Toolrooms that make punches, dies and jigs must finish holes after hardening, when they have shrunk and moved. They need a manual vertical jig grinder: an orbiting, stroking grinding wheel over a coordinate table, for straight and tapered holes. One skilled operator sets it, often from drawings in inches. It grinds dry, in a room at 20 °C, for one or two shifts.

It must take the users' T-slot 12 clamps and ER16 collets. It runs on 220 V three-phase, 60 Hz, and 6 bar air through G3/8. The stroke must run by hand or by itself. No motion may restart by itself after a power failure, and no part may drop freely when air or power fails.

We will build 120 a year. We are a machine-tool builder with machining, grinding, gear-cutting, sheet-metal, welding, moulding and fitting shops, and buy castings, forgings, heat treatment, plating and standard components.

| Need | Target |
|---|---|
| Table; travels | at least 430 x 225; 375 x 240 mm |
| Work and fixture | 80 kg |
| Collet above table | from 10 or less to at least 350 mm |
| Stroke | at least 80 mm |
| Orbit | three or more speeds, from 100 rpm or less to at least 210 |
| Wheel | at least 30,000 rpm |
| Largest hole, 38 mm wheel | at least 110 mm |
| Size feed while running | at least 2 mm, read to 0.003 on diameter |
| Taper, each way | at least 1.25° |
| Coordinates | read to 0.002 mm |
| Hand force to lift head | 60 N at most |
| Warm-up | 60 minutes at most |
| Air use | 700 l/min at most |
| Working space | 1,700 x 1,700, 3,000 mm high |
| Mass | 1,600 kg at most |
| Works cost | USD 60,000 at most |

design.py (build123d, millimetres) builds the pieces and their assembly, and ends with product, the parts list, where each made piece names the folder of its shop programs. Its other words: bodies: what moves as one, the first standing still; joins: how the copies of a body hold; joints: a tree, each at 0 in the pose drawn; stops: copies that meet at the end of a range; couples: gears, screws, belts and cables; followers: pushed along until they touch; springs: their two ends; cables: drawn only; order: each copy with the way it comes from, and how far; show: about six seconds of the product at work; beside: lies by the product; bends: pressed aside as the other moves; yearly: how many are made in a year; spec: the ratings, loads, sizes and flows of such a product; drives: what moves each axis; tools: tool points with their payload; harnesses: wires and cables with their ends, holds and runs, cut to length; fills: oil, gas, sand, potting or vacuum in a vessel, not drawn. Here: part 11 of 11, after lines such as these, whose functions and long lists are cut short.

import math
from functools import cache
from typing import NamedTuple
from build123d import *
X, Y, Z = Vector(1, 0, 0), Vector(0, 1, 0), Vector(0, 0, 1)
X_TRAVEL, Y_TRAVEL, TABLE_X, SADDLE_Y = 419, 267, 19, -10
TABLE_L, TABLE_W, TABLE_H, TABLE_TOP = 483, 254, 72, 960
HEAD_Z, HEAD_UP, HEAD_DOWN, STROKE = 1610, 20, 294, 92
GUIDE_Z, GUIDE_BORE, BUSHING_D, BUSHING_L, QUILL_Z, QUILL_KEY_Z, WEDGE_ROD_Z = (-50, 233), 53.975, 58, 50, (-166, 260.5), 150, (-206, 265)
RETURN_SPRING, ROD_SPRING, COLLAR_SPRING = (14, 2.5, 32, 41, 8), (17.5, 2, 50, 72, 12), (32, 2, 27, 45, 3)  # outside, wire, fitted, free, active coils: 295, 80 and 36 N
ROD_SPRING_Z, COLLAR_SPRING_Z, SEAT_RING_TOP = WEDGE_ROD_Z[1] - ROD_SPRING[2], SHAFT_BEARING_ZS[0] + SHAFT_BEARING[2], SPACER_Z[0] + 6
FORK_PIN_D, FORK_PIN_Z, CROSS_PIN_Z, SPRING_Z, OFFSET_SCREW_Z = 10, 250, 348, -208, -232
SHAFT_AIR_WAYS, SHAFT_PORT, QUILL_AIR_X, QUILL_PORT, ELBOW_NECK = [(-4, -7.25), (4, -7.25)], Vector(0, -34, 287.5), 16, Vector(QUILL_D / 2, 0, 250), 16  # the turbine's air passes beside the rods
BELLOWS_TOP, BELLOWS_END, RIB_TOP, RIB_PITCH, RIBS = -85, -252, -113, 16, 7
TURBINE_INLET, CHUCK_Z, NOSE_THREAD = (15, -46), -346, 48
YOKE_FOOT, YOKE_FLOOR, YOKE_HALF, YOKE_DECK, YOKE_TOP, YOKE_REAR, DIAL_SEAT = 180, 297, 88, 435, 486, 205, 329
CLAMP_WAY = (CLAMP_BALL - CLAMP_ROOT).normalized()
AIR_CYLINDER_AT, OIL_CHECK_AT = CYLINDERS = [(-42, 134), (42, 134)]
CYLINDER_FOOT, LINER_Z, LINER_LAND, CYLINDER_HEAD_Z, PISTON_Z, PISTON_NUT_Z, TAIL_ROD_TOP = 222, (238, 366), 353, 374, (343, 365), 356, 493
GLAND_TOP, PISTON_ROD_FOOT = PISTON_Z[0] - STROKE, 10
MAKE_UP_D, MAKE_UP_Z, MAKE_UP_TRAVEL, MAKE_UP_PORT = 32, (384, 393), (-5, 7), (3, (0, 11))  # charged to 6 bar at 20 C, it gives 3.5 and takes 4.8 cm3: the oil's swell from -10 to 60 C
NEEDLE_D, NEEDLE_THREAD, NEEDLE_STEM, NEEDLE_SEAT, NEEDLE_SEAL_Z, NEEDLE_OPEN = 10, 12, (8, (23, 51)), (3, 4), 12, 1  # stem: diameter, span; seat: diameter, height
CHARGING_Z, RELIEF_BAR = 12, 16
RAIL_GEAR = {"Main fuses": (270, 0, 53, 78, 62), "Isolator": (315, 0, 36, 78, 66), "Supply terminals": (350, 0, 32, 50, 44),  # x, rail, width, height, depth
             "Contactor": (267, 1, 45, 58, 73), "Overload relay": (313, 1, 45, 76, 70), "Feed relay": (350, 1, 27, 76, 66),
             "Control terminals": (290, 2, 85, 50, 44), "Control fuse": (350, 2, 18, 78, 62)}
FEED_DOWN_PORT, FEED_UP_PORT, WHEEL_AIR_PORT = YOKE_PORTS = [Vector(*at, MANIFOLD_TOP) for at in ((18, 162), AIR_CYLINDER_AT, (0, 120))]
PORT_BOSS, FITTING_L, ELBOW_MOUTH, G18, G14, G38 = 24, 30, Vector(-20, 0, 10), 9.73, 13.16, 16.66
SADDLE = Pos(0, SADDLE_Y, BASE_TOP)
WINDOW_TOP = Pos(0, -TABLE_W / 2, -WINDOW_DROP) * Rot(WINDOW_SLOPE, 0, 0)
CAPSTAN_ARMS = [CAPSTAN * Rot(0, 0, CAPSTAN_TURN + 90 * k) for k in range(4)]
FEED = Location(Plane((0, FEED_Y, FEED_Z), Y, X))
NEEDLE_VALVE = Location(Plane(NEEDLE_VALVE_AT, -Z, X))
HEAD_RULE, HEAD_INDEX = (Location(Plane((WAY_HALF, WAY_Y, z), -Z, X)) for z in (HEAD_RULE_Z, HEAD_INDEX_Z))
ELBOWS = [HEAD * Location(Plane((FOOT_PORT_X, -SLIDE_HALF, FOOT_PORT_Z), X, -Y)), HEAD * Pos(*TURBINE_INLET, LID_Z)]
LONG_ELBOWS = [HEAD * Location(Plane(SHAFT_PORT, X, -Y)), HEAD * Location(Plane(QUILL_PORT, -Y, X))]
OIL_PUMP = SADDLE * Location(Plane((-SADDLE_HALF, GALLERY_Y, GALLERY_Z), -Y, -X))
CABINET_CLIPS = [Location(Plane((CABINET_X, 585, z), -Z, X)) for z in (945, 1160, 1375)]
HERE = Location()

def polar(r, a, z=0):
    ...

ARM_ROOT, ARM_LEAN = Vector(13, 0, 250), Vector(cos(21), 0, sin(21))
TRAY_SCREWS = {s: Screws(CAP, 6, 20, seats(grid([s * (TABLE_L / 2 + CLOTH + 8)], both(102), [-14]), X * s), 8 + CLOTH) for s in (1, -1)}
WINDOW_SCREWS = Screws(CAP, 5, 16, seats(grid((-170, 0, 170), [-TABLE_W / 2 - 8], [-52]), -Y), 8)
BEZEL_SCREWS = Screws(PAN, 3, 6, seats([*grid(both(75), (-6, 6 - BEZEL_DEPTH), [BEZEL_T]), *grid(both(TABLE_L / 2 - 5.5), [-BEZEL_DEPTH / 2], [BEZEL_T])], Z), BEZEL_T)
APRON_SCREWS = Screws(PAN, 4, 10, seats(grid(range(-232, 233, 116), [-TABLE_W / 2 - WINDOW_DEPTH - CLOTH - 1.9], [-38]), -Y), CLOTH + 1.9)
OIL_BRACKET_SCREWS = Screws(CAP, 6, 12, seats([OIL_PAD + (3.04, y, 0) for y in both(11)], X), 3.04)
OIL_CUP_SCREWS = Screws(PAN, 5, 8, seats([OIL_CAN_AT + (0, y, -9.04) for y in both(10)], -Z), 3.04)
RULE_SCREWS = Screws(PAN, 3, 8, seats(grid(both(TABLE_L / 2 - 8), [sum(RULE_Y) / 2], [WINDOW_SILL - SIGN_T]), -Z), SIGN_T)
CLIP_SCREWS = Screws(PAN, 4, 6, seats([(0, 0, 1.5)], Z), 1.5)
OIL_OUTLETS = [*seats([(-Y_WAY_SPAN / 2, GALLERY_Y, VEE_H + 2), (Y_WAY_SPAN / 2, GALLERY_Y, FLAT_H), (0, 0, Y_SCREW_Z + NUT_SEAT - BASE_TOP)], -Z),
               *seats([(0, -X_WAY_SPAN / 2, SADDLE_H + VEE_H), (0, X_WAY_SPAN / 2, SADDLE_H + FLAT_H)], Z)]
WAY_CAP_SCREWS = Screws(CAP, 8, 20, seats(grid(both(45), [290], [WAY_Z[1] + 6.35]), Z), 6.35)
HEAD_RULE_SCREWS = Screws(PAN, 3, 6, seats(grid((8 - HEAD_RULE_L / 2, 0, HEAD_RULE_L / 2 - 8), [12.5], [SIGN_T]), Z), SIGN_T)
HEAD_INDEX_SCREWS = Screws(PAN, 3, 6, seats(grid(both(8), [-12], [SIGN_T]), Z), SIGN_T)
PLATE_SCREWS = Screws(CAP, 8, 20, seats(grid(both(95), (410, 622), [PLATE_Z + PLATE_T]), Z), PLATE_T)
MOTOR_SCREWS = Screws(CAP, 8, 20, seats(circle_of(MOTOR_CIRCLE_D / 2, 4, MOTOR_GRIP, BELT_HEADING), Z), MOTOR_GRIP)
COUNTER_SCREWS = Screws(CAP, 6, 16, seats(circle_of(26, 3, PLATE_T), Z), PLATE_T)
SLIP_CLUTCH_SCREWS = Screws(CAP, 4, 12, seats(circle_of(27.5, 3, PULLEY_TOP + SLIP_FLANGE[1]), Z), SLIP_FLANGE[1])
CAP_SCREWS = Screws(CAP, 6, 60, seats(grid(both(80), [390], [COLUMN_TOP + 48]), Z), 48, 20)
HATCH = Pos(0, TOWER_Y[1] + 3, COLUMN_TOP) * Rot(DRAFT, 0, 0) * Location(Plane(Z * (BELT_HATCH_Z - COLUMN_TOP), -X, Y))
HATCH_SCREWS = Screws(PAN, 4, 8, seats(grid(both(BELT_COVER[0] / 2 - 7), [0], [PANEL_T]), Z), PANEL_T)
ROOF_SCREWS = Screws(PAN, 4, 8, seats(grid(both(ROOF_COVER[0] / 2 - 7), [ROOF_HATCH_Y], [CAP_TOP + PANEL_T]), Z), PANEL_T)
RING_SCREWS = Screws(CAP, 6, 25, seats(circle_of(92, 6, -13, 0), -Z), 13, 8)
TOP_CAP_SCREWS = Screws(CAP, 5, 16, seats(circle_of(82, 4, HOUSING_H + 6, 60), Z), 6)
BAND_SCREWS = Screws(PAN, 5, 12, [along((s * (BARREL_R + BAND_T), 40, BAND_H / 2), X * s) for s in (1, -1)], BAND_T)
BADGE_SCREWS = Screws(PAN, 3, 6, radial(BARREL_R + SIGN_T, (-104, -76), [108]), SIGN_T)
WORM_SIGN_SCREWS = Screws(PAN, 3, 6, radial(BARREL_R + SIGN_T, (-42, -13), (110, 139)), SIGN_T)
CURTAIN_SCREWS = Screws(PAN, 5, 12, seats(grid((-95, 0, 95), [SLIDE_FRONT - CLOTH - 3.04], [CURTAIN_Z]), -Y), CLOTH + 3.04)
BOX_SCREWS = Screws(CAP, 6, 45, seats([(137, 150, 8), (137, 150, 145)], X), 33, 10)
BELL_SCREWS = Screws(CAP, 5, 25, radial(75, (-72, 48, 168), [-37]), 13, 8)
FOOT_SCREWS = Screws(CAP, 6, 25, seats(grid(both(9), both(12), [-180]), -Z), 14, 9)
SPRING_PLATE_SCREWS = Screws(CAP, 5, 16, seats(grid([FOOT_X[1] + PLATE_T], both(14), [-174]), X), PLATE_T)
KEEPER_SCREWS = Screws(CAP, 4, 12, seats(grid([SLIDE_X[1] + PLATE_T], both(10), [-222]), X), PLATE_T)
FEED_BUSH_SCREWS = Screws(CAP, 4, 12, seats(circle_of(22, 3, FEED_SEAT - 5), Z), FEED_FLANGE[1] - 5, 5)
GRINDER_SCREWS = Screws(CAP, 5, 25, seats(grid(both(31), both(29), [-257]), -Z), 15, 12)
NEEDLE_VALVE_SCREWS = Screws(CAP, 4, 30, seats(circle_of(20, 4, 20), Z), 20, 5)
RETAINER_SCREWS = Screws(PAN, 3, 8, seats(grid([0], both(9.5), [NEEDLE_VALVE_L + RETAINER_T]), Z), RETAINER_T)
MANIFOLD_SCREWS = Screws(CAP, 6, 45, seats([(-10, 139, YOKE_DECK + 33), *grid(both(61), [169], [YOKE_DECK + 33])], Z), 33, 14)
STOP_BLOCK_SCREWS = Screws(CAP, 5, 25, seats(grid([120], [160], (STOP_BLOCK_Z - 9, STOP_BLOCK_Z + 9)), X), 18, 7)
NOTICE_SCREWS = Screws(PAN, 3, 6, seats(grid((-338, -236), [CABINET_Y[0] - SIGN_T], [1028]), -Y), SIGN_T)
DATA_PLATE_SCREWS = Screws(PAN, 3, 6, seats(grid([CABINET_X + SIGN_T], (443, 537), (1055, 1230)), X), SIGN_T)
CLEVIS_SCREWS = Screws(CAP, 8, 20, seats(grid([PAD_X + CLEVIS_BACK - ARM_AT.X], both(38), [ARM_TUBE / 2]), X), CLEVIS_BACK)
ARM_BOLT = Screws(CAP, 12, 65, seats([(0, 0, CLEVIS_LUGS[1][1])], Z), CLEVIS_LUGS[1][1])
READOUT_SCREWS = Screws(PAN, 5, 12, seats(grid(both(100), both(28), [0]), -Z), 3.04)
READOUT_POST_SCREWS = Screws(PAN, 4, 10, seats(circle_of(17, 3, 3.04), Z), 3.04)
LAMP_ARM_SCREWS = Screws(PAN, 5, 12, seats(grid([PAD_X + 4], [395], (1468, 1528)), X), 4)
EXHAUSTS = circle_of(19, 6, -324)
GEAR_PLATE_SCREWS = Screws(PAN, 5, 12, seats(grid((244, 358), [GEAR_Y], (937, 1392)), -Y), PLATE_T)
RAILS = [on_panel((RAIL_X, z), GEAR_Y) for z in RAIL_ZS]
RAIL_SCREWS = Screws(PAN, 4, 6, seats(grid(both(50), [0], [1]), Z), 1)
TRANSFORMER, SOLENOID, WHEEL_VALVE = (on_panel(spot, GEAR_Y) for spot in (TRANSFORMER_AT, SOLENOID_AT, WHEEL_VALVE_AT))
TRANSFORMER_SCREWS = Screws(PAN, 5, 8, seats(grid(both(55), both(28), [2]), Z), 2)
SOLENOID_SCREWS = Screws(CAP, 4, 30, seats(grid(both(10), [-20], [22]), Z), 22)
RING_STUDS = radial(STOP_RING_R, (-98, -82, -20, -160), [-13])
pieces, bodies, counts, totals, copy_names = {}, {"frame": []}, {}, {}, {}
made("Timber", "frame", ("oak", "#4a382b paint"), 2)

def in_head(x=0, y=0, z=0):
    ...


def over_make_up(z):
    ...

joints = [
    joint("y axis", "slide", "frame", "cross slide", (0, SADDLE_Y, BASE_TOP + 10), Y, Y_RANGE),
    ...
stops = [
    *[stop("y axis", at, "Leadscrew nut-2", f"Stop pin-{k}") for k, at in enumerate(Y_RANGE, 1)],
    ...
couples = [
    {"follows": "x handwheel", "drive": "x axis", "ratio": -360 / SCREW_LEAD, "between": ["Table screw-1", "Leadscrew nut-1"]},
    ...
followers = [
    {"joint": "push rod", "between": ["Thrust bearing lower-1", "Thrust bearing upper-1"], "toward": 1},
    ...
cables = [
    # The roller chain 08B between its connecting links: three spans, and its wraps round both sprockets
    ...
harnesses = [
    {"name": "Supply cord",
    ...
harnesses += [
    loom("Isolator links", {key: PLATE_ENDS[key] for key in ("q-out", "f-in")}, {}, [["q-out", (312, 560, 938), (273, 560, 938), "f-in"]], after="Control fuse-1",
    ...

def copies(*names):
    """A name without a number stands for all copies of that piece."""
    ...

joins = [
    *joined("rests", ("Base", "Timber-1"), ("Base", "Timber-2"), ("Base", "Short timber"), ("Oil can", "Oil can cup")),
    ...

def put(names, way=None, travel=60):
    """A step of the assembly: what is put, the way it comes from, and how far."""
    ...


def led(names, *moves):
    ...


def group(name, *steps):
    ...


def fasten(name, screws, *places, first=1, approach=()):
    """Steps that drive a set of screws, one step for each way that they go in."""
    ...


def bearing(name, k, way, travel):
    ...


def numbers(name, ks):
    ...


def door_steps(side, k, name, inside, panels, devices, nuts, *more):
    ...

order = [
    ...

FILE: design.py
    group("head", put("Head housing"), put("@chain anchor 2", Z, 320), put("Cable bush", X), put("Earth washer-4", -Z), put("Earth screw-4", -Z), put("Stop ring", -Z), *fasten("Stop ring screw", RING_SCREWS), put("@spindle", Z, 360), put("Top cap", Z, 110), *fasten("Top cap screw", TOP_CAP_SCREWS),
          put("Heater band", -Y, 170), *fasten("Band screw", BAND_SCREWS, HERE, HERE), put("Oval plate", -Y), *fasten("Oval plate screw", BADGE_SCREWS), put("Worm notice", polar(1, -27.5)),
          *fasten("Notice screw", WORM_SIGN_SCREWS), put("Thermometer, Thermometer face", -Y), put("Oil cup", -X),
          *[put(f"Ring stud-{k}", Plane(seat).z_dir, 15) for k, seat in enumerate(RING_STUDS, 1)],
          put("Right inner door", -Y, 170), put("Left inner door", -Y, 170), put("Inner door pin", Z, 110), put("Guide post", Z),
          put("@bell", -Z, 160), *fasten("Bell screw", BELL_SCREWS), put("@quill foot", -Z), *fasten("Foot screw", FOOT_SCREWS), put("Elbow-1", -Y), put("Outfeed slide", -X, 110), put("Rod spring", Z), put("@wedge rod", Z, 490),
          put("Return spring", X), put("Spring plate", X), *fasten("Spring plate screw", SPRING_PLATE_SCREWS), put("@offset slide", X, 100), put("Slide gib", -X, 100), put("Slide gib screw, Offset lock screw", Y),
          put("Gib lock nut", Y), put("@offset screw", X, 90), *fasten("Keeper screw", KEEPER_SCREWS),
          put("@yoke", Z, 280), led("Fork pin-2", -Y * 25, Z * 36, -Y * 100), led("Fork pin-1", Y * 25, Z * 36, X * 150), put("Long elbow-1", -Y, 80), led("Long elbow-2", X * 15, Z * 36, X * 80),
          *[put(f"@{name} {k}", Z, 300) for k in (1, 2) for name in ("piston", "cylinder head")], put("@manifold", Z), *fasten("Manifold screw", MANIFOLD_SCREWS),
          put("@valve box", X), *fasten("Valve box screw", BOX_SCREWS), put("Stop block", Z, 90), *fasten("Stop block screw", STOP_BLOCK_SCREWS), put("@depth rod", Z, 180),
          put("Rod thumb screw", X), put("@needle valve", X), *fasten("Needle valve screw", NEEDLE_VALVE_SCREWS, NEEDLE_VALVE), put("@needle", X),
          put("Needle retainer", X), *fasten("Retainer screw", RETAINER_SCREWS, NEEDLE_VALVE), put("Needle valve knob", X), put("Knob set screw", Z),
          led("Right head door", (8, -4, 0), -Y * 210), led("Left head door", (-8, -4, 0), -Y * 210), put("Head door pin", Z, 130),
          put("Feed pinion", X, 190), put("Feed bush", X, 200), *fasten("Feed bush screw", FEED_BUSH_SCREWS, FEED), put("Feed dial", X, 90), put("Key-3", Y, 10), put("Feed handwheel", X), put("Feed wheel nut", X), put("Feed nut screw", X),
          put("@worm", -Y, 120), put("Worm lock screw", X), put("Index handwheel", -Y), put("Index set screw", Z, 15), put("Index nut, Index handle", -Y),
          put("Head lock bolt", Y), put("Head gib screw-1", -Z), put("Head clamp screw", -X, 90), put("Head clamp lever", CLAMP_WAY, 25), put("Head clamp ball", CLAMP_WAY, 30)),
    put("@head", Z, 480), put("Head gib", Z, 340), put("Head gib screw-2", Z, 70), put("Way cap", Z), *fasten("Way cap screw", WAY_CAP_SCREWS),
    put("Head rule, Head index", X, 10), *fasten("Head rule screw", HEAD_RULE_SCREWS, HEAD_RULE), *fasten("Head rule screw", HEAD_INDEX_SCREWS, HEAD_INDEX, first=4),
    put("Bellows", -Z, 170), put("@grinding head", -Z, 30), *fasten("Grinding head screw", GRINDER_SCREWS, approach=[-Z * 120]), {**put("Bellows band"), "in_place": "wound"},

    group("idler", put("Idler sprocket"), put("Idler bush", X)),
    group("capstan", put("Capstan hub"), *[put(f"Capstan arm-{k}", (arm * Pos(ARM_LEAN)).position - arm.position, 30) for k, arm in enumerate(CAPSTAN_ARMS, 1)]),
    led("@idler", Y * 200, Z * 200), put("Idler pin", X, 200), led("Capstan sprocket", Y * 80, Z * 200), led("Capstan collar", Y * 80 - X * 100, Z * 200), put("Capstan shaft", X, 420),
    put("Capstan pin-1", Z, 200), led("Capstan collar screw", Z * 12, Y * 80 - X * 100, Z * 200), put("@capstan", X), put("Capstan pin-2", Z), put("Capstan ball", X),
    group("drive", put("Countershaft housing"), bearing("Countershaft bearing", 1, -Z, 20), put("Countershaft bearing clip", -Z, 10), bearing("Countershaft bearing", 2, Z, 20), put("Countershaft", -Z, 280), put("Motor plate", Z, 220),
          *fasten("Countershaft screw", COUNTER_SCREWS), put("Motor ring", -Z), put("Motor case, Motor shaft", -Z), put("Motor washer", Z), *fasten("Motor plate screw", MOTOR_SCREWS, first=5), put("Motor pulley", Z),
          put("@countershaft pulley", Z, 220), put("Pulley key", X, 6), put("Slip clutch", Z, 140), *fasten("Slip clutch screw", SLIP_CLUTCH_SCREWS), put("Pulley screw", Y, 10),
          group("conduit", put("Hose conduit"), put("Conduit nut-1", -Z)), put("@conduit", Z, 100), put("Conduit nut-2", -Z), {**put("Belt"), "in_place": "wound"}),
    put("@drive", Z, 280), *fasten("Motor plate screw", PLATE_SCREWS),

    group("switchgear", put("Gear plate"), put("Earth washer-1", -Y), put("Earth screw-1", -Y), put("Rail, Transformer", -Y), *fasten("Rail screw", RAIL_SCREWS, *RAILS), *fasten("Transformer screw", TRANSFORMER_SCREWS, TRANSFORMER, approach=[-Y * 90]),
          put(", ".join([*RAIL_GEAR, "Isolator shaft"]), -Y)),
    *door_steps(1, 1, "Right", [put("Supply gland", -Z), led("@switchgear", -Y * 100, -X * 10, -Y * 200), *fasten("Gear plate screw", GEAR_PLATE_SCREWS, approach=[-Y * 100, Z * 16 - X * 12, -Y * 200])],
                "Wheel air panel, Switch panel", "Selector, Pilot lamp, Pilot lens, Start button, Stop button, Reset button, Blanking plug", [1, *range(3, 11), 15, 19],
                put("Air valve, Air valve stem", Y), put("Panel nut-18", -Y), put("Air valve lever", -Y), put("Isolator coupling", Y), put("Coupling set screw", X, 10)),
    *door_steps(-1, 2, "Left", [put("Air inlet", Y), put("Air filter, Solenoid valve, Wheel air solenoid, Earth bar-1", -Y, 300), put("Air branch, Earth bar screw-1", -Y, 280),
                                *fasten("Solenoid screw", SOLENOID_SCREWS, SOLENOID, WHEEL_VALVE, approach=[-Y * 260])],
                "Feed air panel, Socket panel, Lubricator notice", "Heater socket, Outlet, Lubricator", [2, *range(11, 15)], *fasten("Notice screw", NOTICE_SCREWS, first=5), put("Earth bar-2", Y), put("Earth bar screw-2", Y)),
    group("column cap", put("Column cap"), put("Tube fitting", -Z, 190)),
    put("@column cap", Z, 200), *fasten("Column cap screw", CAP_SCREWS), put("Belt cover", Y, 200), *fasten("Belt cover screw", HATCH_SCREWS, HATCH),
    put("Roof cover", Y), *fasten("Belt cover screw", ROOF_SCREWS, first=3), put("Flexible shaft ferrule, Flexible shaft tang", Z),
    put("Data plate", X), *fasten("Notice screw", DATA_PLATE_SCREWS, first=7), put("Lamp arm", X), *fasten("Lamp arm screw", LAMP_ARM_SCREWS),
    put("Arm clevis", X), *fasten("Clevis screw", CLEVIS_SCREWS), put("Readout arm", X), put("Tube plug", X), put("Readout stop pin", Z), put("Wave washer-1", X), *fasten("Arm bolt", ARM_BOLT),
    group("readout", put("Readout post"), put("Readout tray", Z), *fasten("Readout post screw", READOUT_POST_SCREWS), put("Readout, Readout key, Readout display", Z), *fasten("Readout screw", READOUT_SCREWS)),
    put("@readout", Z, 70), put("Wave washer-2", -Z, 25), put("Readout post nut", -Z, 25),

    put("Curtain", -Y, 20), put("Curtain bar", -Y, 20), *fasten("Curtain screw", CURTAIN_SCREWS),
    group("window", put("Window frame"), put("Table rule", -Z), *fasten("Rule screw", RULE_SCREWS)),
    put("@window", Z), *fasten("Window screw", WINDOW_SCREWS), *[put(name, Plane(WINDOW_TOP).z_dir) for name in ("Window pane", "Window bezel")], *fasten("Bezel screw", BEZEL_SCREWS, WINDOW_TOP),
    put("Left apron", -X, 250), put("Right apron", Z, 450), put("Left tray, Right tray", Z), *fasten("Tray screw", TRAY_SCREWS[1]), *fasten("Tray screw", TRAY_SCREWS[-1], first=3),
    put("Front apron", Z, 450), put("Apron strip", -Y, 10), *fasten("Apron screw", APRON_SCREWS),
    put("Oil can bracket", X), *fasten("Oil can bracket screw", OIL_BRACKET_SCREWS), put("Oil can cup", X), *fasten("Oil can cup screw", OIL_CUP_SCREWS), put("Oil can", Z),
    put("Hose fitting", Z), {**put("Hose strap"), "in_place": "tied"}, put("Heater-1", -Z, 120), put("Heater-2", -Z, 120), put("Thermostat", -Z, 80), put("Heater plug", -Y), put("Mains plug, Mains plug insert, Mains plug pin, Readout plug", X),
    put(numbers("Cable clip", (2, 3, 4)), X), *fasten("Clip screw", CLIP_SCREWS, *CABINET_CLIPS, first=3),
]

BRUSHED = {"Front apron-1": ["Base", "Bearing housing-2", "Vernier plate-2", *numbers("Vernier screw", range(5, 9)).split(", "), "Table dial-2", "Dial nut-2", "Table handwheel-2", "Handle-2"],
           "Right apron-1": ["Base", "Vernier plate-1", "Table dial-1", "Table handwheel-1"], "Left apron-1": ["Base", "Cross strap-1"]}
product = {
    "name": "Manual vertical jig grinder",
    "yearly": 120,
    "pieces": pieces, "bodies": bodies, "joins": joins, "joints": joints, "stops": stops, "couples": couples, "followers": followers, "cables": cables, "harnesses": harnesses, "order": order,
    "bends": [[apron, other] for apron, others in BRUSHED.items() for other in copies(*others)],
    "beside": ["Mains plug-1"], "fills": [{"in": "Cylinder liner-2", "of": "mineral oil", "litres": 0.12}],
    "springs": [{"copy": "Return spring-1", "from": ["outfeed slide", in_head(20, 0, SPRING_Z)], "to": ["quill", in_head(52, 0, SPRING_Z)]},
                {"copy": "Rod spring-1", "from": ["quill", in_head(z=ROD_SPRING_Z)], "to": ["wedge rod", in_head(z=WEDGE_ROD_Z[1])]},
                {"copy": "Collar spring-1", "from": ["drive shaft", in_head(z=COLLAR_SPRING_Z)], "to": ["push rod", in_head(z=COLLAR_SPRING_Z + COLLAR_SPRING[2])]},
                {"copy": "Make up spring-1", "from": ["make up piston", over_make_up(MAKE_UP_Z[1])], "to": ["yoke", over_make_up(YOKE_DECK)]},
                {"copy": "Bellows-1", "from": ["main spindle", in_head(z=BELLOWS_TOP)], "to": ["offset slide", in_head(z=BELLOWS_END)]}],
    "drives": [{"joint": "orbit", "by": ["Motor case-1", "Motor shaft-1"], "rated": 9, "peak": 18, "speed": 1440, "brake": False},
               {"joint": "stroke", "by": ["Piston-1", "Yoke-1"], "rated": 680, "peak": 750, "speed": 45, "brake": False},
               {"joint": "wheel", "by": ["Grinding head body-1", "Turbine rotor-1"], "rated": 0.06, "peak": 0.12, "speed": 240000, "brake": False}],
    "tools": [{"on": "Table-1", "at": [TABLE_X, SADDLE_Y, TABLE_TOP], "payload_kg": 100}, {"on": "Collet nut-1", "at": in_head(z=CHUCK_Z - 9), "payload_kg": 0.1}],
    "show": [{"move": {"stroke": 60, "x axis": -34, "y axis": -58, "head clamp": -45}, "seconds": 1.5},
             {"move": {"head": -230}, "seconds": 1},
             {"move": {"head clamp": 0, "air valve": 90}, "seconds": 0.4},
             {"move": {"stroke": 0, "orbit": 720, "wheel": 3600}, "seconds": 1.6, "steady": True},
             {"move": {"stroke": 60, "orbit": 1440, "wheel": 7200, "outfeed dial": 360}, "seconds": 1.6, "steady": True},
             {"move": {"x axis": 0, "y axis": 0}, "seconds": 1.2}],

    "spec": {"grams": 1430000, "volts": 220, "watts": 660, "hot": {"Heater-1": 60, "Heater-2": 60},
             "size": [1220, 1330, None],
             "work": [{"drive": "outfeed dial", "by": "hand", "out": "outfeed", "travel": 2.5, "newtons": 50},
                      {"drive": "stroke", "by": "fluid", "out": "quill", "travel": STROKE, "newtons": 50, "rated": 680}],
             "loads": [{"on": "Table-1", "newtons": 1000}, {"in": "Manifold-1", "bar": 6}],
             "flows": [{"of": "air", "bar": 6, "in": in_head(*WHEEL_AIR_PORT + Z * 25), "out": list((LONG_ELBOWS[0] * Pos(-14, 0, ELBOW_MOUTH.Z + ELBOW_NECK)).position), "bore": 3},
                       {"of": "air", "bar": 6, "in": list((LONG_ELBOWS[1] * Pos(-14, 0, ELBOW_MOUTH.Z + ELBOW_NECK)).position), "out": list((ELBOWS[0] * Pos(-14, 0, ELBOW_MOUTH.Z)).position), "bore": 3},
                       {"of": "air", "bar": 6, "in": list((ELBOWS[1] * Pos(-14, 0, ELBOW_MOUTH.Z)).position), "out": in_head(*(EXHAUSTS[0] + Z * 2)), "bore": 2},
                       {"of": "air", "bar": 6, "in": in_head(*FEED_UP_PORT + Z * 25), "out": in_head(*Vector(AIR_CYLINDER_AT) + (16, 0, LINER_Z[1] + 4)), "bore": 3},
                       {"of": "air", "bar": 6, "in": in_head(*FEED_DOWN_PORT + Z * 25), "out": in_head(*Vector(AIR_CYLINDER_AT) + (16, 0, GLAND_TOP - 4)), "bore": 1.5},
                       {"of": "oil", "bar": RELIEF_BAR, "in": in_head(*Vector(OIL_CHECK_AT) + (16, 0, LINER_Z[1] + 4)), "out": in_head(*Vector(OIL_CHECK_AT) + (16, 0, GLAND_TOP - 4)),
                        "open": {"feed rate knob": 360 * NEEDLE_OPEN}, "shut": {"feed rate knob": -360 * NEEDLE_OPEN}},
                       {"of": "oil", "bar": 3, "in": list(OIL_PUMP.position + X * 5), "out": list((SADDLE * OIL_OUTLETS[-1]).position - Z * 12), "bore": 3}],
             "mates": [["Table-1", "T-slot 12"], ["Wheel spindle-1", "ER16M chuck"], ["Air inlet-1", "G3/8 port"]]},
}
